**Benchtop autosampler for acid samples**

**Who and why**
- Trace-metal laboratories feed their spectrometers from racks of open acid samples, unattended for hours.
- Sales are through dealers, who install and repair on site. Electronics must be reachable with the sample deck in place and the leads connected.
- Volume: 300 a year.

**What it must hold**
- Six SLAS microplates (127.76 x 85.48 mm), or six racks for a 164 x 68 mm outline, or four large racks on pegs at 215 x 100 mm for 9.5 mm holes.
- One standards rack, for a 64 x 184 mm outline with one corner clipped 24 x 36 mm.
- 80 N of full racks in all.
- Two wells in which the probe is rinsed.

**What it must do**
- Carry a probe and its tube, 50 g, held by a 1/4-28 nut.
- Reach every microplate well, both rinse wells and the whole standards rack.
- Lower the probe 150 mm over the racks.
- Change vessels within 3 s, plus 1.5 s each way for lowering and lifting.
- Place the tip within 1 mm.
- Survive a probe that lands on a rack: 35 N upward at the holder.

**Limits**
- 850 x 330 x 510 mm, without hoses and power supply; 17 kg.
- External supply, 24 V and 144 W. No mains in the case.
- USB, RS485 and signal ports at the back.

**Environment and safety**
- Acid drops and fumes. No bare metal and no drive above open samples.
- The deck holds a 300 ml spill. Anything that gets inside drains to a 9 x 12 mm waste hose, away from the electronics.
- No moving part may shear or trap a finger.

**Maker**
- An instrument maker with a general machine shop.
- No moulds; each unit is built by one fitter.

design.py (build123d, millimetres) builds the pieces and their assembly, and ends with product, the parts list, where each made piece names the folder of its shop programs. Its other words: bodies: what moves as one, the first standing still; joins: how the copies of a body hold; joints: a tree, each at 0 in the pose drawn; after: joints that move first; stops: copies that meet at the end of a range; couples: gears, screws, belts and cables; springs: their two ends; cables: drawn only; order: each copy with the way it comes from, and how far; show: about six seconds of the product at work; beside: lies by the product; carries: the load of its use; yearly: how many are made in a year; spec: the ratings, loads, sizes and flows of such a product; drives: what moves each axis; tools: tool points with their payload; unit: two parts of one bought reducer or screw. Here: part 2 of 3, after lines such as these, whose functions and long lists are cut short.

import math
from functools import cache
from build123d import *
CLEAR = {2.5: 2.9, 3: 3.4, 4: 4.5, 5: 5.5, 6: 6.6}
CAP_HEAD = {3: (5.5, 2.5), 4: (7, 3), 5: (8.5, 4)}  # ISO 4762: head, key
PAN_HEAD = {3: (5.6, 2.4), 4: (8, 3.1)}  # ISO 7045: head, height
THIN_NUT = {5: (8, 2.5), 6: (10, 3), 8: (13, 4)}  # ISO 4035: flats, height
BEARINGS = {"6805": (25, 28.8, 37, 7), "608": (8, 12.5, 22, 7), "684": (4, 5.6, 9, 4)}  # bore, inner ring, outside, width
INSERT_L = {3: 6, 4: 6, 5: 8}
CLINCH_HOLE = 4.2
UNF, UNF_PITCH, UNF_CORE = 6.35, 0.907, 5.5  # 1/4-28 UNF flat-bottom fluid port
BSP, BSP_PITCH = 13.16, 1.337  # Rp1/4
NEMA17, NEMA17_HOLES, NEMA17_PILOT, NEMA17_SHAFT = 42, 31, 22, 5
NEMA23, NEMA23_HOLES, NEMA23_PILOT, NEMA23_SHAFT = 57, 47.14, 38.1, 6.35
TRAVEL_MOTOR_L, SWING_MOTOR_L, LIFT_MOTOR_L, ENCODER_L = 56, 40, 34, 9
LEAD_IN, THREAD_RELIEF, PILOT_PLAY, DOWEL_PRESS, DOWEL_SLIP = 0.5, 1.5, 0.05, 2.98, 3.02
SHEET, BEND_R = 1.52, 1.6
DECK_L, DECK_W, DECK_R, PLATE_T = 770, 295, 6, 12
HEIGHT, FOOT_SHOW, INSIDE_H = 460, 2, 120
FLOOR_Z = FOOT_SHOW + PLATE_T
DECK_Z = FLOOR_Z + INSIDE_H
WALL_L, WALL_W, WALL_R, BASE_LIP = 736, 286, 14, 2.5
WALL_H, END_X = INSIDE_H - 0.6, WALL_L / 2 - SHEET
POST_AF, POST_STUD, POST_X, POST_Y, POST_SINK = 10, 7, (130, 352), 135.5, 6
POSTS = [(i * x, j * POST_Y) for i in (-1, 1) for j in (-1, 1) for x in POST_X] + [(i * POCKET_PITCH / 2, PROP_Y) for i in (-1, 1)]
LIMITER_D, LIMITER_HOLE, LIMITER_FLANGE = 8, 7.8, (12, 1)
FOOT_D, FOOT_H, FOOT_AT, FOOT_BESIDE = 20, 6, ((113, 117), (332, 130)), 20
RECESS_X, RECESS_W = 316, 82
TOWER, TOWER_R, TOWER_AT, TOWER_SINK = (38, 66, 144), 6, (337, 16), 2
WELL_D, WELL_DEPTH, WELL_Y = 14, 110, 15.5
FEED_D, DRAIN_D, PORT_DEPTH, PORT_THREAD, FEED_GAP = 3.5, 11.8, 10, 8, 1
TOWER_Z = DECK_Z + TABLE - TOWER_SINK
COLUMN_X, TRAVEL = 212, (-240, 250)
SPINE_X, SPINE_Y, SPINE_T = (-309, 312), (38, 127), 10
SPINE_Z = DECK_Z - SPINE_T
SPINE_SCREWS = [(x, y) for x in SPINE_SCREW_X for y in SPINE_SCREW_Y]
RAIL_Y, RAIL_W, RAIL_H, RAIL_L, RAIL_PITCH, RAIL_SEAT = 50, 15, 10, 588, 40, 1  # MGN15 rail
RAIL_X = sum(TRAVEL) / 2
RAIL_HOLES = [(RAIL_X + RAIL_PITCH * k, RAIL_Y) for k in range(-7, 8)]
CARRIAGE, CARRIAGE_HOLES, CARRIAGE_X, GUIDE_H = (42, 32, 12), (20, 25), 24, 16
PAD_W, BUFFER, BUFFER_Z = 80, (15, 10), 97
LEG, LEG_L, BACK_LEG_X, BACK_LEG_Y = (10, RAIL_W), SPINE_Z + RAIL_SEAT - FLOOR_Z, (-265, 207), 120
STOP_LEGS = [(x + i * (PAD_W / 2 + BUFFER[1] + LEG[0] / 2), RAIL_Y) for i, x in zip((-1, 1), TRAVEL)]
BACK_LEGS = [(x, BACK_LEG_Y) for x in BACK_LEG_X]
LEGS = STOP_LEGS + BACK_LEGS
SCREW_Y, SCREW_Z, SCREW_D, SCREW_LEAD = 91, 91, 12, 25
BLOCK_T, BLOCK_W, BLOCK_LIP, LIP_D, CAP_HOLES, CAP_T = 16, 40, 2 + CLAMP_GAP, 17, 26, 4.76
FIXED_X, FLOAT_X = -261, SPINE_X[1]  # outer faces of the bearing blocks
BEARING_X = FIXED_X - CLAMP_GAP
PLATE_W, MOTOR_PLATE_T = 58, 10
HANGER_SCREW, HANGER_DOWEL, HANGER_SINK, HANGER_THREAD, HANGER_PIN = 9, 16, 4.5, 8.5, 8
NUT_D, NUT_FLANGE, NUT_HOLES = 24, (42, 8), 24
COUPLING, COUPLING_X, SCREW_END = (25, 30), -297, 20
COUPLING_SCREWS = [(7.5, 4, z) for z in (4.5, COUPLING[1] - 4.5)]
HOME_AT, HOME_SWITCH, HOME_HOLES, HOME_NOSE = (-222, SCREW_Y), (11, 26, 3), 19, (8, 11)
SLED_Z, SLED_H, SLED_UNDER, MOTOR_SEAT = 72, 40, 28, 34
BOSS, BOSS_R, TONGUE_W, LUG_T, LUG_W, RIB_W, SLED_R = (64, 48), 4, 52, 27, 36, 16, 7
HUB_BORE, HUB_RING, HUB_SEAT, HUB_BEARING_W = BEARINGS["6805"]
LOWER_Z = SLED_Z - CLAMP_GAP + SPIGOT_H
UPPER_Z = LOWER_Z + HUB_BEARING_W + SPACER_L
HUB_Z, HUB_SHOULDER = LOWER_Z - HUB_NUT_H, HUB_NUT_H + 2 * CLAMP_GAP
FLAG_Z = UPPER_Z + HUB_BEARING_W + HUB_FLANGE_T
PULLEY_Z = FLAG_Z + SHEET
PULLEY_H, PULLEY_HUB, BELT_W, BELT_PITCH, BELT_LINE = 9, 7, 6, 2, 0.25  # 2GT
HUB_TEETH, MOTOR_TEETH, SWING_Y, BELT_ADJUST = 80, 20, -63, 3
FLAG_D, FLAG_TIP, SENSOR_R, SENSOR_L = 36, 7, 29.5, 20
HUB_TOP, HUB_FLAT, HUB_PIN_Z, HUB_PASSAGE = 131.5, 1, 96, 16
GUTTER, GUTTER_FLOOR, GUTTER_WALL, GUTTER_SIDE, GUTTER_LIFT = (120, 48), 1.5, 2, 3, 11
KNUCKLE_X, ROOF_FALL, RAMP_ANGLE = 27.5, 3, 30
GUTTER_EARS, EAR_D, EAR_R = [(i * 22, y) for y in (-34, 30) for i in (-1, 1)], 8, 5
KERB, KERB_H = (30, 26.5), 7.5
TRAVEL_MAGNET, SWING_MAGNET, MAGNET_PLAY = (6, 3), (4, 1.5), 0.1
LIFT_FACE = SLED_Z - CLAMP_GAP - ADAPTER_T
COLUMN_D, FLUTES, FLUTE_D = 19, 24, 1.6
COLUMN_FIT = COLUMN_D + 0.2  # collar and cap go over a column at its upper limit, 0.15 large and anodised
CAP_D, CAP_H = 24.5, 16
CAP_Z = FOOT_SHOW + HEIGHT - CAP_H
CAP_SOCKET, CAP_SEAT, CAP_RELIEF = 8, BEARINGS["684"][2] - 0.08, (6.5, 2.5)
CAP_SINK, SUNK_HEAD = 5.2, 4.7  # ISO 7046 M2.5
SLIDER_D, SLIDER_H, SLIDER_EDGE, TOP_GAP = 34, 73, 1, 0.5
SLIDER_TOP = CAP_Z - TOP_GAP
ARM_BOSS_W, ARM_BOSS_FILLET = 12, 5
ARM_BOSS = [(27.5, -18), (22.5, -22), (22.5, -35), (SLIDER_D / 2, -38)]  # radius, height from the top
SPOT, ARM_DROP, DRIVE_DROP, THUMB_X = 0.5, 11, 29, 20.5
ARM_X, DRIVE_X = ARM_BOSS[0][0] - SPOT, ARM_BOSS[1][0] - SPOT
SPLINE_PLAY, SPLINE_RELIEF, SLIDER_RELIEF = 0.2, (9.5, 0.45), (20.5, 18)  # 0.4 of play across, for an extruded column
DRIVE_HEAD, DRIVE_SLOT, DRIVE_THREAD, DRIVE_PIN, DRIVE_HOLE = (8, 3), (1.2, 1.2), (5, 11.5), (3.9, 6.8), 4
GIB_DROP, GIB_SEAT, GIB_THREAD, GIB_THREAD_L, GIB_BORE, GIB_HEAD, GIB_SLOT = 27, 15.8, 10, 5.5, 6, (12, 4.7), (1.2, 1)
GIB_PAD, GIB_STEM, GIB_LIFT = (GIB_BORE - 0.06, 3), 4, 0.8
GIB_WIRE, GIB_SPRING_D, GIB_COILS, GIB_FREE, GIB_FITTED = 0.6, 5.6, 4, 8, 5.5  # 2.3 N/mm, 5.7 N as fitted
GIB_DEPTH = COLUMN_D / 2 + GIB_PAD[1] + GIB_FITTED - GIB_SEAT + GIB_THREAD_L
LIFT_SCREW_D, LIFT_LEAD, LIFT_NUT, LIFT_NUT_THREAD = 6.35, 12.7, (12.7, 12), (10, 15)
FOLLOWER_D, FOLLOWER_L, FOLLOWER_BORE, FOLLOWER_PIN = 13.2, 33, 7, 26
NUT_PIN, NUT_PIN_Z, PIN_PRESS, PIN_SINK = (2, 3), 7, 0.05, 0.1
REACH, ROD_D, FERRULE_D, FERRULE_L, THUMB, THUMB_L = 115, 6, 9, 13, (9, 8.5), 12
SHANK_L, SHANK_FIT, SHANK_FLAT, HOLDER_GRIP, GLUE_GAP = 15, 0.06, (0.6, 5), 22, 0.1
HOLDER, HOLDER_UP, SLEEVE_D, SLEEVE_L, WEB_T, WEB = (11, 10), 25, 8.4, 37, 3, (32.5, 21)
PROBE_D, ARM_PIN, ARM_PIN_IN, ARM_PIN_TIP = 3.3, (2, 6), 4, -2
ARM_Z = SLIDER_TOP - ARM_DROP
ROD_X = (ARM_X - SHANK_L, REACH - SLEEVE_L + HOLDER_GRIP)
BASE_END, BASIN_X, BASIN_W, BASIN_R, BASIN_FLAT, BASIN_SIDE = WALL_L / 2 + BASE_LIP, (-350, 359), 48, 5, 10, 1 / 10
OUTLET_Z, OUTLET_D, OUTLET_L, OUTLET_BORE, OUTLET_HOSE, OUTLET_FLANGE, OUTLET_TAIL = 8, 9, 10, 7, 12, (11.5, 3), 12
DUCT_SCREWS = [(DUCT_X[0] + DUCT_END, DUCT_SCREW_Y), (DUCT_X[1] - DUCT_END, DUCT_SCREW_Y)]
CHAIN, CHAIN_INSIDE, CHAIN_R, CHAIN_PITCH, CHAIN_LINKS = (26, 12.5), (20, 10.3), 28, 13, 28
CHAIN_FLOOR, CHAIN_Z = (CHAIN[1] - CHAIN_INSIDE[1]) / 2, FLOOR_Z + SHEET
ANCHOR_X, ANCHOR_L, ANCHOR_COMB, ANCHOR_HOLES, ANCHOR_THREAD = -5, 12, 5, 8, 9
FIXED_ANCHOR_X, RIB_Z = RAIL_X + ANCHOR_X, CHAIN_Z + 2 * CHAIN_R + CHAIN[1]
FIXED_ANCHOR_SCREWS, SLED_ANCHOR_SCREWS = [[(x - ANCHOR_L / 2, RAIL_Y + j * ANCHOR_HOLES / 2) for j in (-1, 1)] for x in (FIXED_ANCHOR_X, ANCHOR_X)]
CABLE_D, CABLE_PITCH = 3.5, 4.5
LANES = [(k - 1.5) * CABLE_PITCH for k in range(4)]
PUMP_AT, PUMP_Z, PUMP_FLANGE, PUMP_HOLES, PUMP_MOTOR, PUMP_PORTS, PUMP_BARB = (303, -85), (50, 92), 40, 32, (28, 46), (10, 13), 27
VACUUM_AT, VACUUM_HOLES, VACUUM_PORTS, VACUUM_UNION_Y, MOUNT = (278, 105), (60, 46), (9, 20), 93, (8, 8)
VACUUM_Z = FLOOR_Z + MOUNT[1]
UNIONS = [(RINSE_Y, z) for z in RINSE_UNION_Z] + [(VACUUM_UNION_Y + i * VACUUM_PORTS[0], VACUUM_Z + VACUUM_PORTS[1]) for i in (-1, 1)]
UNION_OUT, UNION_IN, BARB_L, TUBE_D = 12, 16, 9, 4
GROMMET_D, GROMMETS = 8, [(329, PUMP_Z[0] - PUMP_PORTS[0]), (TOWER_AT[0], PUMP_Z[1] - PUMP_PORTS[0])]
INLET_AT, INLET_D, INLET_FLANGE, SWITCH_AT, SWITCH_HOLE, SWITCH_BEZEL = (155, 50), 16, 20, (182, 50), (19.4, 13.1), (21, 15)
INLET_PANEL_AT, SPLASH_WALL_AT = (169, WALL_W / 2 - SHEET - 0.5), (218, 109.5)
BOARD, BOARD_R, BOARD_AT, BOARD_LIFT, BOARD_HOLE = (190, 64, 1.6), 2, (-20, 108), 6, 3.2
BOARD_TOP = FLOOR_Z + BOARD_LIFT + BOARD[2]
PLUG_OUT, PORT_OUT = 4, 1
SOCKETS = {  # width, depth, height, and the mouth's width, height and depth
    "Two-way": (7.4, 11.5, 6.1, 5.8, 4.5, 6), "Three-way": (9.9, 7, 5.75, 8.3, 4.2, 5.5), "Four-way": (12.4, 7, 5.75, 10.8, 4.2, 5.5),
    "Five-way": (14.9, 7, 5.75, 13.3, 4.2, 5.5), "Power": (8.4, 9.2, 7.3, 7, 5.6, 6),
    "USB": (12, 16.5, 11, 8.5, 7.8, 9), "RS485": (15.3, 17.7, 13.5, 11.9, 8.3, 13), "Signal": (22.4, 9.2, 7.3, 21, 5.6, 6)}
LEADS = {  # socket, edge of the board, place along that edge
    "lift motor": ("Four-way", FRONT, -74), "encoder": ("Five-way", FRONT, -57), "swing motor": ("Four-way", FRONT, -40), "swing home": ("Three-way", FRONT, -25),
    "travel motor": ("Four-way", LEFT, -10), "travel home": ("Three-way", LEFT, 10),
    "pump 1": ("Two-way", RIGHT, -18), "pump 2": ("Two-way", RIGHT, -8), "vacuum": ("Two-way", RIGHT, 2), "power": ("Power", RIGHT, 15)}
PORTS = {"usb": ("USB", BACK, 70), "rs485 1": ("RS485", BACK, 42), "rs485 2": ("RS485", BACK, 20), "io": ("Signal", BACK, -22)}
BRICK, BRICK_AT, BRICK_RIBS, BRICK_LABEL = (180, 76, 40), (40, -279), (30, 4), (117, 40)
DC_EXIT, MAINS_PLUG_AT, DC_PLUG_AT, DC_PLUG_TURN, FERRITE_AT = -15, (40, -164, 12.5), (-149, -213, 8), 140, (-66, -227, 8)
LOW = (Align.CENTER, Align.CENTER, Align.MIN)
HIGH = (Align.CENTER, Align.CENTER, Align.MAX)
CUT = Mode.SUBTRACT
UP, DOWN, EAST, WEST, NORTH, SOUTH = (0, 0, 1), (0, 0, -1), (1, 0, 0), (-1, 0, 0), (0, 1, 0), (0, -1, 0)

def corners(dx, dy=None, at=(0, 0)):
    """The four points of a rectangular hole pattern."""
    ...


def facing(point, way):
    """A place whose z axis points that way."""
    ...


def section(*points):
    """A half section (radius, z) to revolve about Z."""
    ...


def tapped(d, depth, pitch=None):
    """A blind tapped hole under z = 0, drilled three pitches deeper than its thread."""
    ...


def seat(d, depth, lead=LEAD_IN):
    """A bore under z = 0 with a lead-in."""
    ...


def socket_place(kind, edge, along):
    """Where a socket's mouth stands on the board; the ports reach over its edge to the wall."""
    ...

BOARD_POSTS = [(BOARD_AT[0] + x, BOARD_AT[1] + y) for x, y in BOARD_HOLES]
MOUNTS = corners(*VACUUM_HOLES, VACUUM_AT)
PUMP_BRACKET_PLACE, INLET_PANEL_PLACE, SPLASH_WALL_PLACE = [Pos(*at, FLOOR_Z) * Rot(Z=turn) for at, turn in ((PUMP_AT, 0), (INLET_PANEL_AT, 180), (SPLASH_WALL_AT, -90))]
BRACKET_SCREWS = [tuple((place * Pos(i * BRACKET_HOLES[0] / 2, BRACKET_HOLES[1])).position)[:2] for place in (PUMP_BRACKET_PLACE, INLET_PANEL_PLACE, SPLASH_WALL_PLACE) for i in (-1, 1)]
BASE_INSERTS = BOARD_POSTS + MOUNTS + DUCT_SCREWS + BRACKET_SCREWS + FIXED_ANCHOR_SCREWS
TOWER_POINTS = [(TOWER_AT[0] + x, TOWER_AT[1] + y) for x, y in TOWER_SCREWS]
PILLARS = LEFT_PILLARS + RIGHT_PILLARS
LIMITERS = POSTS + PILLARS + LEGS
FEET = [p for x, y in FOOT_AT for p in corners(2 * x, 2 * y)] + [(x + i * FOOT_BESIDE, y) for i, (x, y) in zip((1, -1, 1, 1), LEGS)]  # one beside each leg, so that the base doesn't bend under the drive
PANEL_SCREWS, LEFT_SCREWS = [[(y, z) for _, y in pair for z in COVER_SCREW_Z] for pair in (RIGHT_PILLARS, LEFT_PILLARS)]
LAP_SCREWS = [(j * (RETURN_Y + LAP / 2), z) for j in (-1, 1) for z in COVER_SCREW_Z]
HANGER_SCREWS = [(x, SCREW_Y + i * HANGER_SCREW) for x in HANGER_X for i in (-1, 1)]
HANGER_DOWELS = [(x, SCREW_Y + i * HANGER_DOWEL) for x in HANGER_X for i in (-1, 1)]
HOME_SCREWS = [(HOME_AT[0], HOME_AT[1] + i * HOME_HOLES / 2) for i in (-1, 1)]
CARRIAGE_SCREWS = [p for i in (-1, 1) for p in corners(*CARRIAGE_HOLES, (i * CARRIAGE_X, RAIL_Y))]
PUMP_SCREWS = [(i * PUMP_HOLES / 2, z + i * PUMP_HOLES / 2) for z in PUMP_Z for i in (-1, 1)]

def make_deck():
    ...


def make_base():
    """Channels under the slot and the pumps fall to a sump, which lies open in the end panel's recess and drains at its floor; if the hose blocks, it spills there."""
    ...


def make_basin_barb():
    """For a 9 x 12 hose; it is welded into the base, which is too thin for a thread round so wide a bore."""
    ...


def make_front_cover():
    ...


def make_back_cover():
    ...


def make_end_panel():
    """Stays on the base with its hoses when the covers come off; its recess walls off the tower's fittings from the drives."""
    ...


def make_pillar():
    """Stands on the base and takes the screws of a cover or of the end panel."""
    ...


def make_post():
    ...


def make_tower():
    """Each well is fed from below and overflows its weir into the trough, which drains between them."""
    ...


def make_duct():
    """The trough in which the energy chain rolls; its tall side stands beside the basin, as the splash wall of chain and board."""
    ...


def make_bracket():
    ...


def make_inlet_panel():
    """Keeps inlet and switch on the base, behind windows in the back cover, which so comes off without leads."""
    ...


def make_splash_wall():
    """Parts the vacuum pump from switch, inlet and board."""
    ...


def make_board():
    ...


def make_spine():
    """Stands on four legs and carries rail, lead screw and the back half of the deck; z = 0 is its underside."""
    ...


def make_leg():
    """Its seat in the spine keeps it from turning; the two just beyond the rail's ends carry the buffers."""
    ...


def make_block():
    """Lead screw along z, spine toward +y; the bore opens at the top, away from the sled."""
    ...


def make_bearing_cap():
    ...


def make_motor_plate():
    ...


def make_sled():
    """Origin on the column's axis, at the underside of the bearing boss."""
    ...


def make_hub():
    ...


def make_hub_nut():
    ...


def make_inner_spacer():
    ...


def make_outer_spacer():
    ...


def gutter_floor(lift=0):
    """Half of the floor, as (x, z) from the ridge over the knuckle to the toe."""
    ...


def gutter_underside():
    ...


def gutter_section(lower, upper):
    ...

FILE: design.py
def gutter_plan():
    with BuildSketch() as plan:
        Rectangle(*GUTTER)
        for x, y in GUTTER_EARS:
            with Locations((x, y / 2)):
                SlotCenterToCenter(abs(y), EAR_D, rotation=90)
        fillet([v for v in plan.vertices() if abs(abs(v.Y) - GUTTER[1] / 2) < 0.01 and abs(v.X) < KNUCKLE_X], EAR_R)
    return plan.sketch


def make_gutter():
    """Roofs the swing drive and falls away both ways from the kerb, its highest point, to pour into the basin.

    Its ends are ramps that lift a finger out of the slot; their toes pass more than 25 under the deck."""
    with BuildPart() as gutter:
        with BuildSketch():
            add(gutter_plan())
            Rectangle(*GUTTER, mode=CUT)
            with Locations(GUTTER_EARS):
                Circle(CLEAR[3] / 2, mode=CUT)
        extrude(amount=GUTTER_WALL)
        extrude(gutter_section(gutter_underside(), gutter_floor(GUTTER_SIDE)), GUTTER[1] / 2, both=True)
        extrude(gutter_section(gutter_floor(), gutter_floor(KERB_H)), GUTTER[1] / 2 - GUTTER_WALL, both=True, mode=CUT)
        Cylinder(KERB[0] / 2, KERB_H, align=LOW)
        Hole(KERB[1] / 2)
    return gutter.part


def make_cap():
    with BuildPart() as cap:
        Cylinder(CAP_D / 2, CAP_H, align=LOW)
        chamfer(cap.edges().group_by(Axis.Z)[-1], LEAD_IN)
        width = BEARINGS["684"][3]
        with Locations(facing((0, 0, 0), DOWN)):
            add(seat(COLUMN_FIT, CAP_SOCKET), mode=CUT)
            Hole(CAP_RELIEF[0] / 2, CAP_SOCKET + width + CAP_RELIEF[1])
        with Locations(facing((0, 0, CAP_SOCKET), DOWN)):
            add(seat(CAP_SEAT, width, 0.3), mode=CUT)
        with Locations(facing((0, CAP_D / 2, CAP_SOCKET / 2), NORTH)):
            CounterSinkHole(CLEAR[2.5] / 2, CAP_SINK / 2, 5, 90)
    return cap.part


def make_follower():
    """Screwed and pinned on the lift nut, it runs in the column's bore and takes the plain end of the slider's drive screw."""
    with BuildPart() as follower:
        Cylinder(FOLLOWER_D / 2, FOLLOWER_L, align=LOW)
        chamfer(follower.edges().filter_by(GeomType.CIRCLE), LEAD_IN)
        Hole(FOLLOWER_BORE / 2)
        with Locations(facing((0, 0, 0), DOWN)):
            add(tapped(LIFT_NUT_THREAD[0], LIFT_NUT_THREAD[1] + 2, 1), mode=CUT)
        with Locations(facing((FOLLOWER_D / 2, 0, FOLLOWER_PIN), EAST)):
            Hole(DRIVE_HOLE / 2, FOLLOWER_D / 2)
        with Locations(facing((-FOLLOWER_D / 2, 0, NUT_PIN_Z), WEST)):
            Hole((NUT_PIN[0] - PIN_PRESS) / 2, FOLLOWER_D / 2)
    return follower.part


def drive_screw_outside():
    (d, length), pin, (head, top) = DRIVE_THREAD, DRIVE_PIN[0] / 2, DRIVE_HEAD
    tip = -length - DRIVE_PIN[1]
    return [(pin - 0.3, tip), (pin, tip + 0.3), (pin, -length), (d / 2, d / 2 - pin - length), (d / 2, -THREAD_RELIEF), (pin, -THREAD_RELIEF), (pin, 0),
            (head / 2, 0), (head / 2, top - LEAD_IN), (head / 2 - LEAD_IN, top)]


def make_drive_screw():
    """M5 in the slider; its plain end passes the column's slit and drives in the follower's reamed hole."""
    outside = drive_screw_outside()
    with BuildPart() as screw:
        revolve(section((0, outside[0][1]), *outside, (0, DRIVE_HEAD[1])), Axis.Z)
        with Locations((0, 0, DRIVE_HEAD[1])):
            Box(DRIVE_HEAD[0], *DRIVE_SLOT, align=HIGH, mode=CUT)
    return screw.part


def slider_outside():
    r, edge = SLIDER_D / 2, SLIDER_EDGE
    return [(ARM_BOSS[0][0] - edge, 0), (ARM_BOSS[0][0], -edge), *ARM_BOSS, (r, edge - SLIDER_H), (r - edge, -SLIDER_H)]


def slider_plan():
    with BuildSketch() as plan:
        Circle(SLIDER_D / 2)
        Rectangle(SLIDER_D, ARM_BOSS_W, align=(Align.MIN, Align.CENTER))
        fillet([v for v in plan.vertices() if 0 < v.X < SLIDER_D / 2], ARM_BOSS_FILLET)
    return plan.sketch


def slider_spline():
    """Ribs run in the flutes at both flanks. It is relieved toward the gib and opposite it, so that the gib seats ribs that stand far apart, whatever the column's size."""
    width, depth = SPLINE_RELIEF
    with BuildSketch() as relief:
        Circle(COLUMN_D / 2 + depth)
        Rectangle(width, SLIDER_D, mode=Mode.INTERSECT)
    with BuildSketch() as spline:
        Circle(COLUMN_D / 2 + SPLINE_PLAY)
        with PolarLocations(COLUMN_D / 2, FLUTES, start_angle=180 / FLUTES):
            Circle(FLUTE_D / 2 - SPLINE_PLAY, mode=CUT)
        add(relief.sketch)
    return spline.sketch


def gib_place(r):
    """On the slider's back, at that distance from the column's axis."""
    return facing((0, r, -GIB_DROP), NORTH)


def make_gib_pad():
    """Its spring presses it on the column, which seats the slider's ribs in the flutes without play, and follows their wear."""
    with BuildPart() as pad:
        revolve(section((0, 0), *gib_pad_outside(), (0, gib_pad_outside()[-1][1])), Axis.Z)
    return pad.part


def gib_pad_outside():
    r, t, stem, top = GIB_PAD[0] / 2, GIB_PAD[1], GIB_STEM / 2, GIB_PAD[1] + GIB_FITTED - GIB_LIFT
    return [(r - 0.3, 0), (r, 0.3), (r, t), (stem, t), (stem, top - 0.3), (stem - 0.3, top)]


def make_gib_spring():
    return stepped(GIB_SPRING_D - 2 * GIB_WIRE, (GIB_SPRING_D, 0, GIB_FITTED))


def gib_plug_outside():
    r, root = GIB_THREAD / 2, GIB_THREAD / 2 - 0.65
    return [(root, -GIB_THREAD_L), (r, 0.65 - GIB_THREAD_L), (r, -THREAD_RELIEF), (root, -THREAD_RELIEF), (root, 0), (GIB_HEAD[0] / 2, 0), (GIB_HEAD[0] / 2, GIB_HEAD[1])]


def make_gib_plug():
    """Guides the pad and holds its spring; it is screwed down on its head, so nothing is set by feel."""
    with BuildPart() as plug:
        revolve(section((0, -GIB_THREAD_L), *gib_plug_outside(), (0, GIB_HEAD[1])), Axis.Z)
        with Locations(facing((0, 0, -GIB_THREAD_L), DOWN)):
            add(seat(GIB_BORE, GIB_DEPTH, 0.3), mode=CUT)
        with Locations((0, 0, GIB_HEAD[1])):
            Box(GIB_HEAD[0], *GIB_SLOT, align=HIGH, mode=CUT)
    return plug.part


def make_slider():
    """Turned with the boss as a ring, of which the mill leaves one rib; z = 0 is its top."""
    with BuildPart() as slider:
        extrude(slider_plan(), -SLIDER_H)
        chamfer([e for e in slider.edges().group_by(Axis.Z)[-1] if e.center().X < SLIDER_D - 1], SLIDER_EDGE)
        revolve(section((0, 0), *slider_outside(), (0, -SLIDER_H)), Axis.Z, mode=Mode.INTERSECT)
        extrude(slider_spline(), -SLIDER_H, mode=CUT)
        with Locations(facing((0, 0, -SLIDER_H), DOWN)):
            add(seat(*SLIDER_RELIEF), mode=CUT)
        for x, drop, spot, d, depth in ((ARM_X, ARM_DROP, FERRULE_D + 0.5, FERRULE_D, SHANK_L), (DRIVE_X, DRIVE_DROP, DRIVE_HEAD[0] + 0.5, DRIVE_THREAD[0], DRIVE_X)):
            with Locations(facing((x, 0, -drop), EAST)):
                Cylinder(spot / 2, 2 * SPOT, align=LOW, mode=CUT)
                Cylinder(d / 2, depth, align=HIGH, mode=CUT)
        with Locations((THUMB_X, 0, 0)):
            Hole(1.5, ARM_DROP)
        with Locations(gib_place(GIB_SEAT)):  # M10 x 1 for the gib's plug
            Cylinder(GIB_HEAD[0] / 2 + 0.25, SLIDER_D / 2, align=LOW, mode=CUT)
            Cylinder(GIB_THREAD / 2, GIB_SEAT, align=HIGH, mode=CUT)
    return slider.part


def ferrule_outside():
    r = (FERRULE_D - SHANK_FIT) / 2
    return [(r - LEAD_IN, -SHANK_L), (r, LEAD_IN - SHANK_L), (r, FERRULE_L)]


def make_ferrule():
    """A plain sleeve along z, with the socket's mouth at z = 0. The rod runs right through it and bears the moment; the thumb screw bears on the flat."""
    with BuildPart() as ferrule:
        revolve(section((0, -SHANK_L), *ferrule_outside(), (0, FERRULE_L)), Axis.Z)
        with Locations((0, 0, FERRULE_L)):
            add(seat(ROD_D + GLUE_GAP, FERRULE_L + SHANK_L, 0.3), mode=CUT)
        with Locations(facing((0, FERRULE_D / 2 - SHANK_FLAT[0], THUMB_X - ARM_X), NORTH)):
            Box(FERRULE_D, SHANK_FLAT[1], 2, align=LOW, mode=CUT)
        with Locations(facing((0, 0, ARM_PIN_IN - SHANK_L), EAST)):  # the pin that clocks the rod lies deep in the socket, where the moment is spent
            Cylinder(ARM_PIN[0] / 2, FERRULE_D, align=LOW, mode=CUT)
    return ferrule.part


def make_holder():
    """Origin where the probe's axis meets the arm's."""
    with BuildPart() as holder:
        with Locations((0, 0, HOLDER_UP)):
            Box(*HOLDER, HOLDER_UP + SLEEVE_D / 2 + 0.2, align=HIGH)
        with Locations(facing((0, 0, 0), WEST)):
            Cylinder(SLEEVE_D / 2, SLEEVE_L, align=LOW)
        with BuildSketch(Plane.XZ):
            Polygon((-WEB[0], 0), (0, 0), (0, WEB[1]), (-HOLDER[0] / 2, WEB[1]), (-WEB[0], SLEEVE_D / 2 - 0.3), align=None)
        extrude(amount=WEB_T / 2, both=True)
        with Locations(facing((-SLEEVE_L, 0, 0), WEST)):
            Hole((ROD_D + GLUE_GAP) / 2, HOLDER_GRIP)
        with Locations(facing((HOLDER_GRIP - SLEEVE_L - ARM_PIN_IN, 0, 0), NORTH)):
            Cylinder(ARM_PIN[0] / 2, SLEEVE_D, align=LOW, mode=CUT)
        Hole(PROBE_D / 2)
        with Locations((0, 0, HOLDER_UP)):
            Hole(UNF_CORE / 2, PORT_DEPTH + 3)  # core hole, tapped 1/4-28 UNF for the probe's nut
    return holder.part


# ---------------------------------------------------------------- standard parts

@cache
def cap_screw(d, length):
    head, key = CAP_HEAD[d]
    with BuildPart() as screw:
        revolve(section((0, -length), (0.38 * d, -length), (d / 2, 0.12 * d - length), (d / 2, 0), (head / 2, 0), (head / 2, 0.9 * d), (0.45 * head, d), (0, d)), Axis.Z)
        with BuildSketch(Plane.XY.offset(d)):
            RegularPolygon(key / 2, 6, major_radius=False)
        extrude(amount=-0.55 * d, mode=CUT)
    return screw.part


@cache
def pan_screw(d, length):
    head, height = PAN_HEAD[d]
    with BuildPart() as screw:
        revolve(section((0, -length), (0.38 * d, -length), (d / 2, 0.12 * d - length), (d / 2, 0), (head / 2, 0), (head / 2, 0.45 * height), (0.3 * head, height), (0, height)), Axis.Z)
        with Locations((0, 0, height)), PolarLocations(0, 2, angular_range=180):
            Box(d, 0.2 * d, 0.6 * height, align=HIGH, mode=CUT)
    return screw.part


def set_screw(d, length):
    with BuildPart() as screw:
        revolve(section((0, -length), (0.38 * d, -length), (d / 2, 0.12 * d - length), (d / 2, 0), (0, 0)), Axis.Z)
        with BuildSketch():
            RegularPolygon(d / 4, 6, major_radius=False)
        extrude(amount=-d / 2, mode=CUT)
    return screw.part


def make_sunk_screw():
    """M2.5 x 5; z = 0 is the top of its head."""
    with BuildPart() as screw:
        revolve(section((0, -5), (1, -5), (1.25, -4.75), (1.25, 1.25 - SUNK_HEAD / 2), (SUNK_HEAD / 2, 0), (0, 0)), Axis.Z)
        with PolarLocations(0, 2, angular_range=180):
            Box(2.6, 0.6, 0.9, align=HIGH, mode=CUT)
    return screw.part


@cache
def hex_screw(length):
    """ISO 4017 M3."""
    with BuildPart() as screw:
        with BuildSketch():
            RegularPolygon(2.75, 6, major_radius=False)
        extrude(amount=2)
        revolve(section((0, 0), (2.75, 0), (3.3, 0.45), (3.3, 1.55), (2.75, 2), (0, 2)), Axis.Z, mode=Mode.INTERSECT)
        revolve(section((0, -length), (1.15, -length), (1.5, 0.35 - length), (1.5, 0), (0, 0)), Axis.Z)
    return screw.part


@cache
def thin_nut(d):
    flats, height = THIN_NUT[d]
    with BuildPart() as nut:
        with BuildSketch():
            RegularPolygon(flats / 2, 6, major_radius=False)
        extrude(amount=height)
        revolve(section((d / 2, 0), (flats / 2, 0), (0.6 * flats, height / 4), (0.6 * flats, 0.75 * height), (flats / 2, height), (d / 2, height)), Axis.Z, mode=Mode.INTERSECT)
    return nut.part


@cache
def stepped(bore, *steps):
    """A round part along z from its steps (diameter, from, to)."""
    with BuildPart() as part:
        for d, z0, z1 in steps:
            with Locations((0, 0, z0)):
                Cylinder(d / 2, z1 - z0, align=LOW)
        if bore:
            Hole(bore / 2)
    return part.part


@cache
def dowel(d, length):
    with BuildPart() as pin:
        Cylinder(d / 2, length, align=LOW)
        chamfer(pin.edges().filter_by(GeomType.CIRCLE), 0.1 * d)
    return pin.part


def insert(d):
    return stepped(d, (d + 1, -INSERT_L[d], 0))


def inner_ring(name):
    bore, ring, _, width = BEARINGS[name]
    return stepped(bore, (ring, 0, width))


@cache
def outer_ring(name):
    """With its two seals, which lie a little under the faces."""
    _, ring, outside, width = BEARINGS[name]
    r0, r1, r2 = ring / 2 + 0.05, (ring + 2 * outside) / 6, outside / 2
    with BuildPart() as part:
        revolve(section((r0, 0.3), (r1, 0.3), (r1, 0), (r2, 0), (r2, width), (r1, width), (r1, width - 0.3), (r0, width - 0.3)), Axis.Z)
    return part.part


def make_e_clip():
    with BuildPart() as clip:
        with BuildSketch():
            Circle(6)
            Circle(3, mode=CUT)
            Polygon((0, -2.6), (7, -2.1), (7, 2.1), (0, 2.6), align=None, mode=CUT)
        extrude(amount=0.7)
    return clip.part


@cache
def standoff(length):
    """M3 male and female; the stud points down from z = 0."""
    with BuildPart() as part:
        with BuildSketch():
            RegularPolygon(2.5, 6, major_radius=False)
        extrude(amount=length)
        Cylinder(1.5, 5, align=HIGH)
        with Locations((0, 0, length)):
            Hole(1.5, min(length - 1, 8))
    return part.part


def make_foot():
    with BuildPart() as foot:
        revolve(section((0, -FOOT_H), (FOOT_D / 2 - 1, -FOOT_H), (FOOT_D / 2, 0), (2, 0), (2, 8), (0, 8)), Axis.Z)
    return foot.part


def make_mount():
    with BuildPart() as mount:
        add(stepped(0, (MOUNT[0], 0, MOUNT[1]), (3, -5, 0)))
        with Locations((0, 0, MOUNT[1])):
            Hole(1.5, 5)
    return mount.part


def make_thumb_screw():
    with BuildPart() as screw:
        add(stepped(0, (THUMB[0], 0, THUMB[1]), (3, -THUMB_L, 0)))
        with PolarLocations(THUMB[0] / 2 + 0.1, 18):
            Cylinder(0.45, THUMB[1], align=LOW, mode=CUT)
    return screw.part


@cache
def barb(d, length=BARB_L):
    """For a hose of that outside diameter, whose bore is 0.6 of it."""
    with BuildPart() as part:
        revolve(section((0, 0), (0.31 * d, 0), (0.31 * d, length / 2), (0.38 * d, length / 2), (0.29 * d, length), (0, length)), Axis.Z)
    return part.part


def fitting(thread, length, flats, hose, barb_length, far_barb=False, nose=0):
    """A hose barb on a hexagon; the thread runs down from z = 0."""
    with BuildPart() as part:
        with BuildSketch():
            RegularPolygon(flats / 2, 6, major_radius=False)
        extrude(amount=UNION_OUT - BARB_L)
        Cylinder(thread / 2, length, align=HIGH)
        with Locations((0, 0, UNION_OUT - BARB_L)):
            add(barb(hose, barb_length))
        if far_barb:
            with Locations(facing((0, 0, -length), DOWN)):
                add(barb(hose, barb_length))
        if nose:
            Cylinder(UNF_CORE / 2 - 0.1, length + nose, align=HIGH)
        Hole(0.21 * hose)
    return part.part


# ---------------------------------------------------------------- bought units

def stepper(frame, length, holes, pilot, shaft, flange=0, encoder=0):
    """Face at z = 0, leads toward -x. Small frames have tapped holes, large ones a drilled flange."""
    with BuildPart() as motor:
        with BuildSketch() as cap:
            Rectangle(frame, frame)
            chamfer(cap.vertices(), frame / 12)
        extrude(amount=-(flange or 8))
        with BuildSketch() as stack:
            Rectangle(frame - 0.4, frame - 0.4)
            chamfer(stack.vertices(), frame / (3.5 if flange else 7))
        extrude(amount=-length)
        Cylinder(pilot / 2, 2, align=LOW)
        with Locations((-frame / 2, 0, 6 - length)):
            Box(6, 12, 8)
        if encoder:
            with Locations((0, 0, -length)):
                Cylinder(15, encoder, align=HIGH)
                with Locations((-13, 0, 0)):
                    Box(12, 14, encoder, align=HIGH)
        with Locations(corners(holes)):
            Hole(2.5 if flange else 1.5, flange or 5)
        Hole(shaft / 2 + 0.05, length - 4)
        with Locations((0, 0, -9)):
            Cylinder(0.3 * frame + 0.2, length - 18, align=HIGH, mode=CUT)
    return motor.part


def rotor(frame, length, shaft, out):
    """The steps of a stepper's rotor and shaft."""
    return (shaft, 5 - length, out), (0.6 * frame, 10 - length, -10)


def motor_shaft(frame, length, d, out):
    with BuildPart() as shaft:
        add(stepped(0, *rotor(frame, length, d, out)))
        with Locations((0, d / 2 - 0.5, out)):
            Box(d, d, 18, align=(Align.CENTER, Align.MIN, Align.MAX), mode=CUT)
    return shaft.part


def make_lift_screw():
    """The lift motor's own shaft, with a journal for the cap's bearing."""
    # Both bought lead screws are drawn without their helix
    shoulder = CAP_Z + CAP_SOCKET - 1 - LIFT_FACE
    return stepped(0, *rotor(NEMA17, LIFT_MOTOR_L, LIFT_SCREW_D, shoulder), (BEARINGS["684"][0], shoulder, shoulder + 5.5))


def make_lift_nut():
    """The pin's hole is drilled through the follower's once the two are tight."""
    with BuildPart() as nut:
        add(stepped(LIFT_SCREW_D + 0.1, (LIFT_NUT[0], -LIFT_NUT[1], 0), (LIFT_NUT_THREAD[0], 0, LIFT_NUT_THREAD[1])))
        with Locations(facing((-FOLLOWER_D / 2, 0, NUT_PIN_Z), WEST)):
            Hole(NUT_PIN[0] / 2, NUT_PIN[1] + PIN_SINK)
    return nut.part


def make_rod():
    """Along z; both pin holes are drilled in one jig."""
    length = ROD_X[1] - ROD_X[0]
    with BuildPart() as rod:
        Cylinder(ROD_D / 2, length, align=LOW)
        with Locations([facing((ARM_PIN_TIP, 0, z), EAST) for z in (ARM_PIN_IN, length - ARM_PIN_IN)]):
            Cylinder(ARM_PIN[0] / 2, ROD_D, align=LOW, mode=CUT)
    return rod.part


def make_travel_screw():
    """z = 0 at the fixed bearings' outer face: coupling end, M8 x 1, journal, thread, journal and clip groove."""
    bore, _, _, width = BEARINGS["608"]
    far = FLOAT_X - BEARING_X
    return stepped(0, (NEMA23_SHAFT, -SCREW_END, -5.5), (bore, -5.5, 2 * width), (SCREW_D, 2 * width, far - width), (bore, far - width, far), (6, far, far + 0.75), (bore, far + 0.75, far + 3))


def make_travel_nut():
    with BuildPart() as nut:
        add(stepped(SCREW_D + 0.1, (NUT_D, -LUG_T, 0), (NUT_FLANGE[0], 0, NUT_FLANGE[1])))
        with Locations(corners(NUT_HOLES)):
            Hole(CLEAR[4] / 2)
    return nut.part


def make_coupling():
    d, length = COUPLING
    with BuildPart() as coupling:
        add(stepped(NEMA23_SHAFT, (d, 0, length)))
        for k in range(5):  # beam cuts
            with Locations(Pos(0, 0, 10.5 + 2.25 * k) * Rot(0, 0, 180 * k) * Pos(6, 0, 0)):
                Box(d - 1, d, 0.8, mode=CUT)
        for x, y, z in COUPLING_SCREWS:
            with Locations((0, 0, z)):
                Box(d, 0.8, 12, align=(Align.MIN, Align.CENTER, Align.CENTER), mode=CUT)
            with Locations(facing((x, y, z), NORTH)):
                Cylinder(3, d, align=LOW, mode=CUT)
                Cylinder(CLEAR[3] / 2, y, align=HIGH, mode=CUT)
                Cylinder(1.5, d, align=HIGH, mode=CUT)
    return coupling.part


def make_rail():
    with BuildPart() as rail:
        Box(RAIL_L, RAIL_W, RAIL_H, align=LOW)
        with Locations((0, 0, RAIL_H - 3)), GridLocations(0, RAIL_W, 1, 2):
            Box(RAIL_L, 2, 2.4, mode=CUT)
        with Locations([(x - RAIL_X, 0, RAIL_H) for x, _ in RAIL_HOLES]):
            CounterBoreHole(1.75, 3, 4.5)
    return rail.part


def make_carriage():
    """z = 0 is the rail's foot."""
    with BuildPart() as carriage:
        with Locations((0, 0, GUIDE_H)):
            Box(*CARRIAGE, align=HIGH)
            with Locations(corners(*CARRIAGE_HOLES)):
                Hole(1.5, 4)
        Box(RAIL_L, RAIL_W + 0.1, RAIL_H + 0.05, align=LOW, mode=CUT)
        with Locations((0, 0, RAIL_H - 3)), GridLocations(0, RAIL_W, 1, 2):
            Box(CARRIAGE[0], 1.9, 2.3)
    return carriage.part


def tip_radius(teeth):
    return teeth * BELT_PITCH / (2 * math.pi) - BELT_LINE


def pulley(teeth, bore, screw, screw_z, hub=0):
    """Teeth from z = 0 up. The small one has flanges, which guide the belt, and a hub; the large one is plain."""
    r = tip_radius(teeth)
    with BuildPart() as wheel:
        with BuildSketch():
            Circle(r)
            with PolarLocations(r - 0.15, teeth):
                Circle(0.6, mode=CUT)
        extrude(amount=PULLEY_H - 1)
        if hub:
            add(stepped(0, (2 * r + 4, 0, 1), (2 * r + 4, PULLEY_H - 1, PULLEY_H), (hub, PULLEY_H, PULLEY_H + PULLEY_HUB)))
        Hole(bore / 2)
        with Locations(facing((0, 0, screw_z), NORTH)):
            Cylinder(screw / 2, r + 4, align=LOW, mode=CUT)
    return wheel.part


def make_belt():
    # The belt has teeth; it is drawn plain on the tips of the pulleys' teeth
    large, small = tip_radius(HUB_TEETH), tip_radius(MOTOR_TEETH)
    lean = math.asin((large - small) / -SWING_Y)
    with BuildPart() as belt:
        with BuildSketch():
            for more, mode in ((0.8, Mode.ADD), (0, CUT)):
                a = Vector(math.cos(lean), -math.sin(lean)) * (large + more)
                b = Vector(0, SWING_Y) + Vector(math.cos(lean), -math.sin(lean)) * (small + more)
                with BuildLine():
                    ThreePointArc(a, (0, large + more), (-a.X, a.Y))
                    Line((-a.X, a.Y), (-b.X, b.Y))
                    ThreePointArc((-b.X, b.Y), (0, SWING_Y - small - more), b)
                    Line(b, a)
                make_face(mode=mode)
        extrude(amount=BELT_W)
    return belt.part

def make_anchor():
    """An end of the energy chain, whose links begin at x = 0; the cables are tied to the comb behind it."""
    with BuildPart() as anchor:
        Box(ANCHOR_L, *CHAIN, align=(Align.MAX, Align.CENTER, Align.MIN))
        with Locations((0, 0, CHAIN_FLOOR)):
            Box(ANCHOR_L, CHAIN_INSIDE[0], CHAIN[1], align=(Align.MAX, Align.CENTER, Align.MIN), mode=CUT)
        with Locations([(-ANCHOR_L, y, 0) for y in LANES]):
            Box(ANCHOR_COMB, CABLE_PITCH / 2, CHAIN_FLOOR, align=(Align.MAX, Align.CENTER, Align.MIN))
        with Locations((-ANCHOR_L / 2, 0, 0)), GridLocations(0, ANCHOR_HOLES, 1, 2):
            Hole(1.6)
    return anchor.part


def make_home_switch():
    with BuildPart() as switch:
        with BuildSketch():
            RectangleRounded(*HOME_SWITCH[:2], 1.5)
            with GridLocations(0, HOME_HOLES, 1, 2):
                Circle(1.6, mode=CUT)
        extrude(amount=-HOME_SWITCH[2])
        Cylinder(HOME_NOSE[0] / 2, HOME_NOSE[1], align=HIGH)  # the sled's magnet passes 1 mm under it
    return switch.part


def make_rinse_pump():
    """Flange on z = 0, head above it, both barbs toward +x."""
    with BuildPart() as pump:
        with BuildSketch():
            RectangleRounded(PUMP_FLANGE, PUMP_FLANGE, 4)
            with Locations(corners(PUMP_HOLES)):
                Circle(CLEAR[3] / 2, mode=CUT)
        extrude(amount=3)
        add(stepped(0, (PUMP_MOTOR[0], -PUMP_MOTOR[1], 0), (36, 0, 22), (12, 22, 23)))
        with Locations((0, 0, 3)):
            Box(PUMP_BARB - BARB_L, 25, 17, align=(Align.MIN, Align.CENTER, Align.MIN))
        with Locations([facing((PUMP_BARB - BARB_L, i * PUMP_PORTS[0], PUMP_PORTS[1]), EAST) for i in (-1, 1)]):
            add(barb(TUBE_D))
    return pump.part


def make_vacuum_pump():
    """On its foot plate, motor toward -x, head and barbs toward +x."""
    with BuildPart() as pump:
        with BuildSketch():
            RectangleRounded(VACUUM_HOLES[0] + 10, VACUUM_HOLES[1] + 10, 4)
            with Locations(corners(*VACUUM_HOLES)):
                Circle(CLEAR[3] / 2, mode=CUT)
        extrude(amount=2)
        with BuildSketch(Plane.YZ.offset(-10)), Locations((0, VACUUM_PORTS[1])):
            RectangleRounded(34, 37, 4)
        extrude(amount=50)
        with Locations(facing((-10, 0, VACUUM_PORTS[1]), WEST)):
            Cylinder(15, 40, align=LOW)
        with Locations([facing((40, i * VACUUM_PORTS[0], VACUUM_PORTS[1]), EAST) for i in (-1, 1)]):
            add(barb(TUBE_D))
    return pump.part


@cache
def socket(kind):
    """Stands on z = 0 with its mouth at y = 0, facing -y; a slot in its roof keys the plug."""
    width, depth, height, *mouth = SOCKETS[kind]
    with BuildPart() as part:
        Box(width, depth, height, align=(Align.CENTER, Align.MIN, Align.MIN))
        with Locations((0, 0, height / 2)):
            Box(mouth[0], mouth[2], mouth[1], align=(Align.CENTER, Align.MIN, Align.CENTER), mode=CUT)
            Box(2, mouth[2] / 2, height, align=(Align.CENTER, Align.MIN, Align.MIN), mode=CUT)
    return part.part


@cache
def plug(kind):
    _, _, height, *mouth = SOCKETS[kind]
    with BuildPart() as part:
        with Locations((0, -PLUG_OUT, height / 2)):
            Box(mouth[0] + 0.06, mouth[2] + PLUG_OUT, mouth[1], align=(Align.CENTER, Align.MIN, Align.CENTER))
            Box(1.8, mouth[2] / 2 + PLUG_OUT, height / 2, align=(Align.CENTER, Align.MIN, Align.MIN))
    return part.part


def make_inlet():
    """Four-pin power socket; the panel's face is z = 0."""
    with BuildPart() as inlet:
        add(stepped(0, (INLET_FLANGE, 0, 2), (INLET_D, -10, 0), (12, -18, -10)))
        with BuildSketch(Plane.XY.offset(2)):
            Circle(5.2)
            Circle(4.2, mode=CUT)
            with Locations(corners(4)):
                Circle(0.8)
        extrude(amount=-9, mode=CUT)
    return inlet.part


def make_inlet_nut():
    with BuildPart() as nut:
        with BuildSketch():
            RegularPolygon(9.5, 6, major_radius=False)
            Circle(INLET_D / 2, mode=CUT)
        extrude(amount=3)
    return nut.part


def make_switch():
    with BuildPart() as switch:
        Box(*SWITCH_BEZEL, 2, align=LOW)
        Box(19, 12.7, 11, align=HIGH)
        with BuildSketch(Plane.XZ):
            Polygon((-8.3, 2), (8.3, 2), (8.3, 5), (-8.3, 3), align=None)
        extrude(amount=5, both=True)
        with Locations((0, 0, -11)), GridLocations(7, 0, 2, 1):
            Box(0.8, 4.8, 6, align=HIGH)
    return switch.part


def cord_relief(d, length):
    """A ribbed sleeve along z."""
    return stepped(0, (0.7 * d, 0, length), (d, 0, 0.4 * length), *[(d - 0.4 * k, (0.3 + 0.2 * k) * length, (0.42 + 0.2 * k) * length) for k in (1, 2, 3)])


def make_supply():
    length, width, height = BRICK
    with BuildPart() as brick:
        with BuildSketch():
            RectangleRounded(length, width, 3)
        extrude(amount=height)
        chamfer(brick.edges().group_by(Axis.Z)[0] + brick.edges().group_by(Axis.Z)[-1], 1)
        with BuildPart(mode=CUT):  # ribs, and the seam between the shells
            with GridLocations(BRICK_RIBS[1], 0, BRICK_RIBS[0], 1):
                Box(1.6, width, height - 1, align=LOW)
                with Locations((0, 0, height)), GridLocations(0, width - 8, 1, 2):
                    Box(1.6, 22, 1, align=HIGH)
            with Locations((0, 0, height / 2)):
                Box(length, width, 0.6)
            Box(length - 1.6, width - 1.6, height - 0.8, align=LOW, mode=CUT)
        with Locations((0, 0, height)):
            Box(*BRICK_LABEL, 0.4, align=HIGH, mode=CUT)
            with Locations(corners(length - 16, width - 16)):
                Cylinder(4.5, 1, align=LOW)
        with Locations((-length / 2, 0, height / 2)):
            Box(32, 23, 16, mode=CUT)  # IEC 60320 C14 inlet
        with Locations(facing((length / 2 - 1, DC_EXIT, height / 2), EAST)):
            add(cord_relief(11, 25))
    return brick.part


def make_mains_socket():
    """IEC 60320 C13; the cord leaves along z."""
    with BuildPart() as part:
        Box(23.06, 16, 16, align=HIGH)
        for z, size in ((0, (26, 18)), (12, (20, 16)), (30, (25, 18))):
            with BuildSketch(Plane.XY.offset(z)):
                RectangleRounded(*size, 4)
        loft()
        with Locations((0, 0, 30)):
            add(cord_relief(13, 24))
    return part.part


def make_mains_plug():
    """NEMA 5-15P; the cord enters at z = 0."""
    with BuildPart() as part:
        with Locations(facing((0, 0, 14), DOWN)):
            add(cord_relief(12, 14))
        for z, size in ((14, (15, 15)), (30, (22, 21)), (46, (26, 25))):
            with BuildSketch(Plane.XY.offset(z)):
                RectangleRounded(*size, 5)
        loft()
        with Locations((0, 3, 46)), GridLocations(12.7, 0, 2, 1):
            Box(1.5, 6.4, 17, align=LOW)
        with Locations((0, -8, 46)):
            Cylinder(2.4, 21, align=LOW)
    return part.part


def make_dc_plug():
    with BuildPart() as part:
        with Locations(facing((0, 0, 22), DOWN)):
            add(cord_relief(11, 22))
        add(stepped(0, (14, 22, 30), (2 * DC_PLUG_AT[2], 30, 52), (10, 52, 60)))
        with Locations((0, 0, 60)):
            Hole(4.5, 7)
    return part.part


# ---------------------------------------------------------------- assembly

on_sled = Pos(COLUMN_X, 0, 0)
on_board = Pos(*BOARD_AT, FLOOR_Z + BOARD_LIFT)
on_rail = facing((0, RAIL_Y, SPINE_Z + RAIL_SEAT), DOWN)
WIDTH_608 = BEARINGS["608"][3]
SLED_TOP = SLED_Z + SLED_H
GUTTER_Z, HUB_SET_Z, MOTOR_SET_Z = SLED_TOP + GUTTER_LIFT, (PULLEY_H - 1) / 2, PULLEY_H + PULLEY_HUB / 2
on_slider = on_sled * Pos(Z=SLIDER_TOP)
FEED_THREAD = PORT_THREAD + FEED_GAP - 0.5
THUMB_Z = ARM_Z + FERRULE_D / 2 - SHANK_FLAT[0] + THUMB_L


def on_screw(x, way=EAST):
    """On the travel screw's axis, with y upward."""
    return Plane((x, SCREW_Y, SCREW_Z), x_dir=(0, way[0], 0), z_dir=way).location


def each(points, z, way=UP, at=Location()):
    return [at * facing((*p, z), way) for p in points]


def sockets_of(kind):
    return [on_board * socket_place(*spot) for spot in (LEADS | PORTS).values() if spot[0] == kind]


if __name__ == "__main__":
    post, pillar, leg, block, anchor, foot, mount, carriage, rinse_pump = make_post(), make_pillar(), make_leg(), make_block(), make_anchor(), make_foot(), make_mount(), make_carriage(), make_rinse_pump()
    union, feed_barb = fitting(6, UNION_IN - BARB_L, 10, TUBE_D, BARB_L, True), fitting(UNF, FEED_THREAD, 8, TUBE_D, BARB_L + 3, nose=PORT_DEPTH + FEED_GAP - FEED_THREAD)
    clinch_nut = stepped(3, (CLINCH_HOLE, -0.9, 0), (6.3, 0, 1.5))
    grommet = stepped(TUBE_D + 0.5, (GROMMET_D, 0, SHEET), (GROMMET_D + 3, -1.5, 0), (GROMMET_D + 3, SHEET, SHEET + 1.5))
    hub_bearings = [on_sled * Pos(Z=z) for z in (LOWER_Z, UPPER_Z)]
    screw_bearings = [on_screw(x) for x in (BEARING_X + WIDTH_608, BEARING_X, FLOAT_X - WIDTH_608)]
    limiter = stepped(CLEAR[5], (LIMITER_FLANGE[0], 0, LIMITER_FLANGE[1]), (LIMITER_D, 0, PLATE_T - POST_SINK))
    assembly = Compound(children=[
        Pos(Z=FOOT_SHOW) * make_base(),  # Base-1
        Pos(Z=DECK_Z) * make_deck(),  # Deck-1
        Pos(Z=FLOOR_Z) * make_front_cover(),  # Front cover-1
        Pos(Z=FLOOR_Z) * make_back_cover(),  # Back cover-1
        Pos(Z=FLOOR_Z) * make_end_panel(),  # End panel-1
        *[p * Rot(Z=90) * pillar for p in each(PILLARS, FLOOR_Z)],  # Pillar
        *[p * cap_screw(5, 16) for p in each(PILLARS, FOOT_SHOW + POST_SINK, DOWN)],  # Pillar screw
        *[p * limiter for p in each(LIMITERS, FOOT_SHOW + POST_SINK)],  # Compression limiter
        *[p * post for p in each(POSTS, FLOOR_Z)],  # Post
        *[p * insert(5) for p in each(POSTS, DECK_Z, DOWN)],  # Post insert
        *[p * cap_screw(5, 16) for p in each(POSTS + LEGS, FOOT_SHOW + POST_SINK, DOWN)],  # Post screw
        *[p * foot for p in each(FEET, FOOT_H)],  # Foot
        *[p * insert(3) for p in each(BASE_INSERTS, FLOOR_Z)],  # Base insert
        *[facing((END_X - SHEET, y, FLOOR_Z + z), WEST) * clinch_nut for y, z in LAP_SCREWS],  # Cover nut
        *[facing((way[0] * WALL_L / 2, y, FLOOR_Z + z), way) * pan_screw(3, 6) for way, screws in ((EAST, LAP_SCREWS), (WEST, LEFT_SCREWS)) for y, z in screws],  # Cover screw
        *[facing((END_X, y, FLOOR_Z + z), EAST) * pan_screw(3, 6) for y, z in PANEL_SCREWS],  # Panel screw
        *[facing((x, TOWER_AT[1] - RECESS_W / 2, z), NORTH) * grommet for x, z in GROMMETS],  # Grommet
        facing((SPLASH_WALL_AT[0], VACUUM_AT[1], VACUUM_Z + VACUUM_PORTS[1]), EAST) * grommet,  # Grommet-3
        *[facing((END_X, y, z), EAST) * union for y, z in UNIONS],  # Bulkhead union
        *[facing((END_X - SHEET, y, z), WEST) * thin_nut(6) for y, z in UNIONS],  # Union nut
        INLET_PANEL_PLACE * make_inlet_panel(),  # Inlet panel-1
        SPLASH_WALL_PLACE * make_splash_wall(),  # Splash wall-1
        facing((INLET_AT[0], INLET_PANEL_AT[1], INLET_AT[1]), NORTH) * make_inlet(),  # Power inlet-1
        facing((INLET_AT[0], INLET_PANEL_AT[1] - SHEET, INLET_AT[1]), SOUTH) * make_inlet_nut(),  # Inlet nut-1
        facing((SWITCH_AT[0], INLET_PANEL_AT[1], SWITCH_AT[1]), NORTH) * make_switch(),  # Power switch-1
        Pos(*TOWER_AT, TOWER_Z) * make_tower(),  # Rinse tower-1
        *[p * pan_screw(4, 20) for p in each(TOWER_POINTS, DECK_Z, DOWN)],  # Tower screw
        *[facing((TOWER_AT[0], TOWER_AT[1] + i * WELL_Y, TOWER_Z - FEED_GAP), DOWN) * feed_barb for i in (-1, 1)],  # Feed barb
        facing((*TOWER_AT, TOWER_Z), DOWN) * fitting(BSP, 9, 16, 9, 18),  # Drain barb-1
        facing((BASE_END, 0, OUTLET_Z), EAST) * make_basin_barb(),  # Basin barb-1
        Pos(Z=FLOOR_Z) * make_duct(),  # Cable trough-1
        *[p * pan_screw(3, 6) for p in each(DUCT_SCREWS + BRACKET_SCREWS, FLOOR_Z + SHEET)],  # Bracket screw
        *[p * anchor for p in (Pos(FIXED_ANCHOR_X, RAIL_Y, CHAIN_Z), on_sled * facing((ANCHOR_X, RAIL_Y, RIB_Z), DOWN))],  # Chain anchor
        *[p * pan_screw(3, 8) for p in each(FIXED_ANCHOR_SCREWS, CHAIN_Z + CHAIN_FLOOR) + each(SLED_ANCHOR_SCREWS, RIB_Z - CHAIN_FLOOR, DOWN, on_sled)],  # Anchor screw
        PUMP_BRACKET_PLACE * make_bracket(),  # Pump bracket-1
        *[facing((PUMP_AT[0] + x, PUMP_AT[1] + SHEET, z), NORTH) * clinch_nut for x, z in PUMP_SCREWS],  # Pump nut
        *[facing((*PUMP_AT, z), SOUTH) * rinse_pump for z in PUMP_Z],  # Rinse pump
        *[facing((PUMP_AT[0] + x, PUMP_AT[1] - 3, z), SOUTH) * pan_screw(3, 6) for x, z in PUMP_SCREWS],  # Pump screw
        *[p * mount for p in each(MOUNTS, FLOOR_Z)],  # Rubber mount
        Pos(*VACUUM_AT, VACUUM_Z) * make_vacuum_pump(),  # Vacuum pump-1
        *[p * pan_screw(3, 6) for p in each(MOUNTS, VACUUM_Z + 2)],  # Mount screw
        *[p * standoff(BOARD_LIFT) for p in each(BOARD_POSTS, FLOOR_Z)],  # Board standoff
        on_board * make_board(),  # Control board-1
        *[p * cap_screw(3, 6) for p in each(BOARD_POSTS, BOARD_TOP)],  # Board screw
        *[p * socket("Two-way") for p in sockets_of("Two-way")],  # Two-way socket
        *[p * socket("Three-way") for p in sockets_of("Three-way")],  # Three-way socket
        *[p * socket("Four-way") for p in sockets_of("Four-way")],  # Four-way socket
        *[p * socket("Five-way") for p in sockets_of("Five-way")],  # Five-way socket
        *[p * socket("Power") for p in sockets_of("Power")],  # Power socket
        *[p * socket("USB") for p in sockets_of("USB")],  # USB socket
        *[p * socket("RS485") for p in sockets_of("RS485")],  # RS485 socket
        *[p * socket("Signal") for p in sockets_of("Signal")],  # Signal socket
        *[p * plug("Two-way") for p in sockets_of("Two-way")],  # Two-way plug
        *[p * plug("Three-way") for p in sockets_of("Three-way")],  # Three-way plug
        *[p * plug("Four-way") for p in sockets_of("Four-way")],  # Four-way plug
        *[p * plug("Five-way") for p in sockets_of("Five-way")],  # Five-way plug
        *[p * plug("Power") for p in sockets_of("Power")],  # Power plug
        Pos(Z=SPINE_Z) * make_spine(),  # Spine-1
        *[p * insert(4) for p in each(SPINE_SCREWS, DECK_Z, DOWN)],  # Spine insert
        *[p * cap_screw(4, 16) for p in each(SPINE_SCREWS, SPINE_Z, DOWN)],  # Spine screw
        on_rail * Pos(X=RAIL_X) * make_rail(),  # Rail-1
        *[p * cap_screw(3, 12) for p in each(RAIL_HOLES, SPINE_Z + RAIL_SEAT - RAIL_H + 4.5, DOWN)],  # Rail screw
        *[p * leg for p in each(STOP_LEGS, FLOOR_Z) + [q * Rot(Z=90) for q in each(BACK_LEGS, FLOOR_Z)]],  # Leg
        *[p * cap_screw(4, 12) for p in each(LEGS, DECK_Z - HANGER_SINK)],  # Leg screw
        *[facing((x + way[0] * LEG[0] / 2, y, BUFFER_Z), way) * stepped(0, (BUFFER[0], 0, BUFFER[1]), (4, -8, 0)) for (x, y), way in zip(STOP_LEGS, (EAST, WEST))],  # Buffer
        Pos(*HOME_AT, SPINE_Z) * make_home_switch(),  # Travel home switch-1
        *[p * pan_screw(3, 8) for p in each(HOME_SCREWS, SPINE_Z - HOME_SWITCH[2], DOWN)],  # Home switch screw
        *[p * block for p in (on_screw(FIXED_X + BLOCK_T, WEST), on_screw(FLOAT_X - BLOCK_T))],  # Bearing block
        on_screw(SPINE_X[0] + MOTOR_PLATE_T, WEST) * make_motor_plate(),  # Motor plate-1
        *[p * cap_screw(4, 12) for p in each(HANGER_SCREWS, DECK_Z - HANGER_SINK)],  # Block screw
        *[p * dowel(3, 16) for p in each(HANGER_DOWELS, DECK_Z, DOWN)],  # Block dowel
        *[p * outer_ring("608") for p in screw_bearings],  # Screw bearing outer
        *[p * inner_ring("608") for p in screw_bearings],  # Screw bearing inner
        on_screw(BEARING_X, WEST) * make_bearing_cap(),  # Bearing cap-1
        *[p * cap_screw(3, 12) for p in each(corners(CAP_HOLES), CAP_T, at=on_screw(BEARING_X, WEST))],  # Bearing cap screw
        on_screw(BEARING_X) * make_travel_screw(),  # Travel screw-1
        on_screw(BEARING_X, WEST) * thin_nut(8),  # Bearing nut-1
        on_screw(FLOAT_X) * make_e_clip(),  # E-clip-1
        on_screw(COUPLING_X) * Rot(Z=180) * make_coupling(),  # Coupling-1
        *[on_screw(COUPLING_X) * Rot(Z=180) * facing(p, NORTH) * cap_screw(3, 12) for p in COUPLING_SCREWS],  # Coupling screw
        on_screw(SPINE_X[0]) * Rot(Z=90) * stepper(NEMA23, TRAVEL_MOTOR_L, NEMA23_HOLES, NEMA23_PILOT, NEMA23_SHAFT, flange=5),  # Travel motor-1
        on_screw(SPINE_X[0]) * motor_shaft(NEMA23, TRAVEL_MOTOR_L, NEMA23_SHAFT, 21),  # Travel motor shaft-1
        *[p * cap_screw(4, 12) for p in each(corners(NEMA23_HOLES), 5, at=on_screw(SPINE_X[0], WEST))],  # Travel motor screw
        on_sled * Pos(Z=SLED_Z) * make_sled(),  # Sled-1
        *[on_rail * Pos(X=COLUMN_X + i * CARRIAGE_X) * carriage for i in (-1, 1)],  # Carriage
        *[p * cap_screw(3, 12) for p in each(CARRIAGE_SCREWS, SLED_Z + SLED_UNDER, DOWN, on_sled)],  # Carriage screw
        on_screw(COLUMN_X + LUG_T) * make_travel_nut(),  # Travel nut-1
        *[p * cap_screw(4, 16) for p in each(corners(NUT_HOLES), NUT_FLANGE[1], at=on_screw(COLUMN_X + LUG_T))],  # Travel nut screw
        on_sled * Pos(LUG_T / 2, SCREW_Y, SLED_TOP - TRAVEL_MAGNET[1]) * stepped(0, (TRAVEL_MAGNET[0], 0, TRAVEL_MAGNET[1])),  # Travel magnet-1
        *[p * outer_ring("6805") for p in hub_bearings],  # Hub bearing outer
        *[p * inner_ring("6805") for p in hub_bearings],  # Hub bearing inner
        on_sled * Pos(Z=LOWER_Z + HUB_BEARING_W) * make_outer_spacer(),  # Outer spacer-1
        on_sled * Pos(Z=LOWER_Z + HUB_BEARING_W) * make_inner_spacer(),  # Inner spacer-1
        on_sled * Pos(Z=HUB_Z) * make_hub(),  # Hub-1
        on_sled * Pos(Z=HUB_Z) * make_hub_nut(),  # Hub nut-1
        on_sled * Pos(Z=PULLEY_Z) * pulley(HUB_TEETH, HUB_BORE, 4, HUB_SET_Z),  # Hub pulley-1
        on_sled * facing((0, HUB_BORE / 2 - HUB_FLAT + 10, PULLEY_Z + HUB_SET_Z), NORTH) * set_screw(4, 10),  # Hub set screw-1
        on_sled * Pos(0, SWING_Y, SLED_Z + MOTOR_SEAT) * stepper(NEMA17, SWING_MOTOR_L, NEMA17_HOLES, NEMA17_PILOT, NEMA17_SHAFT),  # Swing motor-1
        on_sled * Pos(0, SWING_Y, SLED_Z + MOTOR_SEAT) * Rot(Z=180) * motor_shaft(NEMA17, SWING_MOTOR_L, NEMA17_SHAFT, 24),  # Swing motor shaft-1
        *[p * hex_screw(10) for p in each(corners(NEMA17_HOLES, at=(0, SWING_Y)), SLED_TOP, at=on_sled)],  # Swing motor screw
        on_sled * Pos(0, SWING_Y, PULLEY_Z) * Rot(Z=180) * pulley(MOTOR_TEETH, NEMA17_SHAFT, 3, MOTOR_SET_Z, hub=16),  # Motor pulley-1
        on_sled * facing((0, SWING_Y - NEMA17_SHAFT / 2 + 0.5 - 5, PULLEY_Z + MOTOR_SET_Z), SOUTH) * set_screw(3, 5),  # Motor set screw-1
        on_sled * Pos(Z=PULLEY_Z + (PULLEY_H - BELT_W) / 2) * make_belt(),  # Swing belt-1
        on_sled * Pos(0, -SENSOR_R, FLAG_Z - 1) * stepped(0, (5, -SENSOR_L, 0)),  # Swing home switch-1
        on_sled * facing((0, -SENSOR_R, SLED_Z + SLED_UNDER), DOWN) * thin_nut(5),  # Switch nut-1
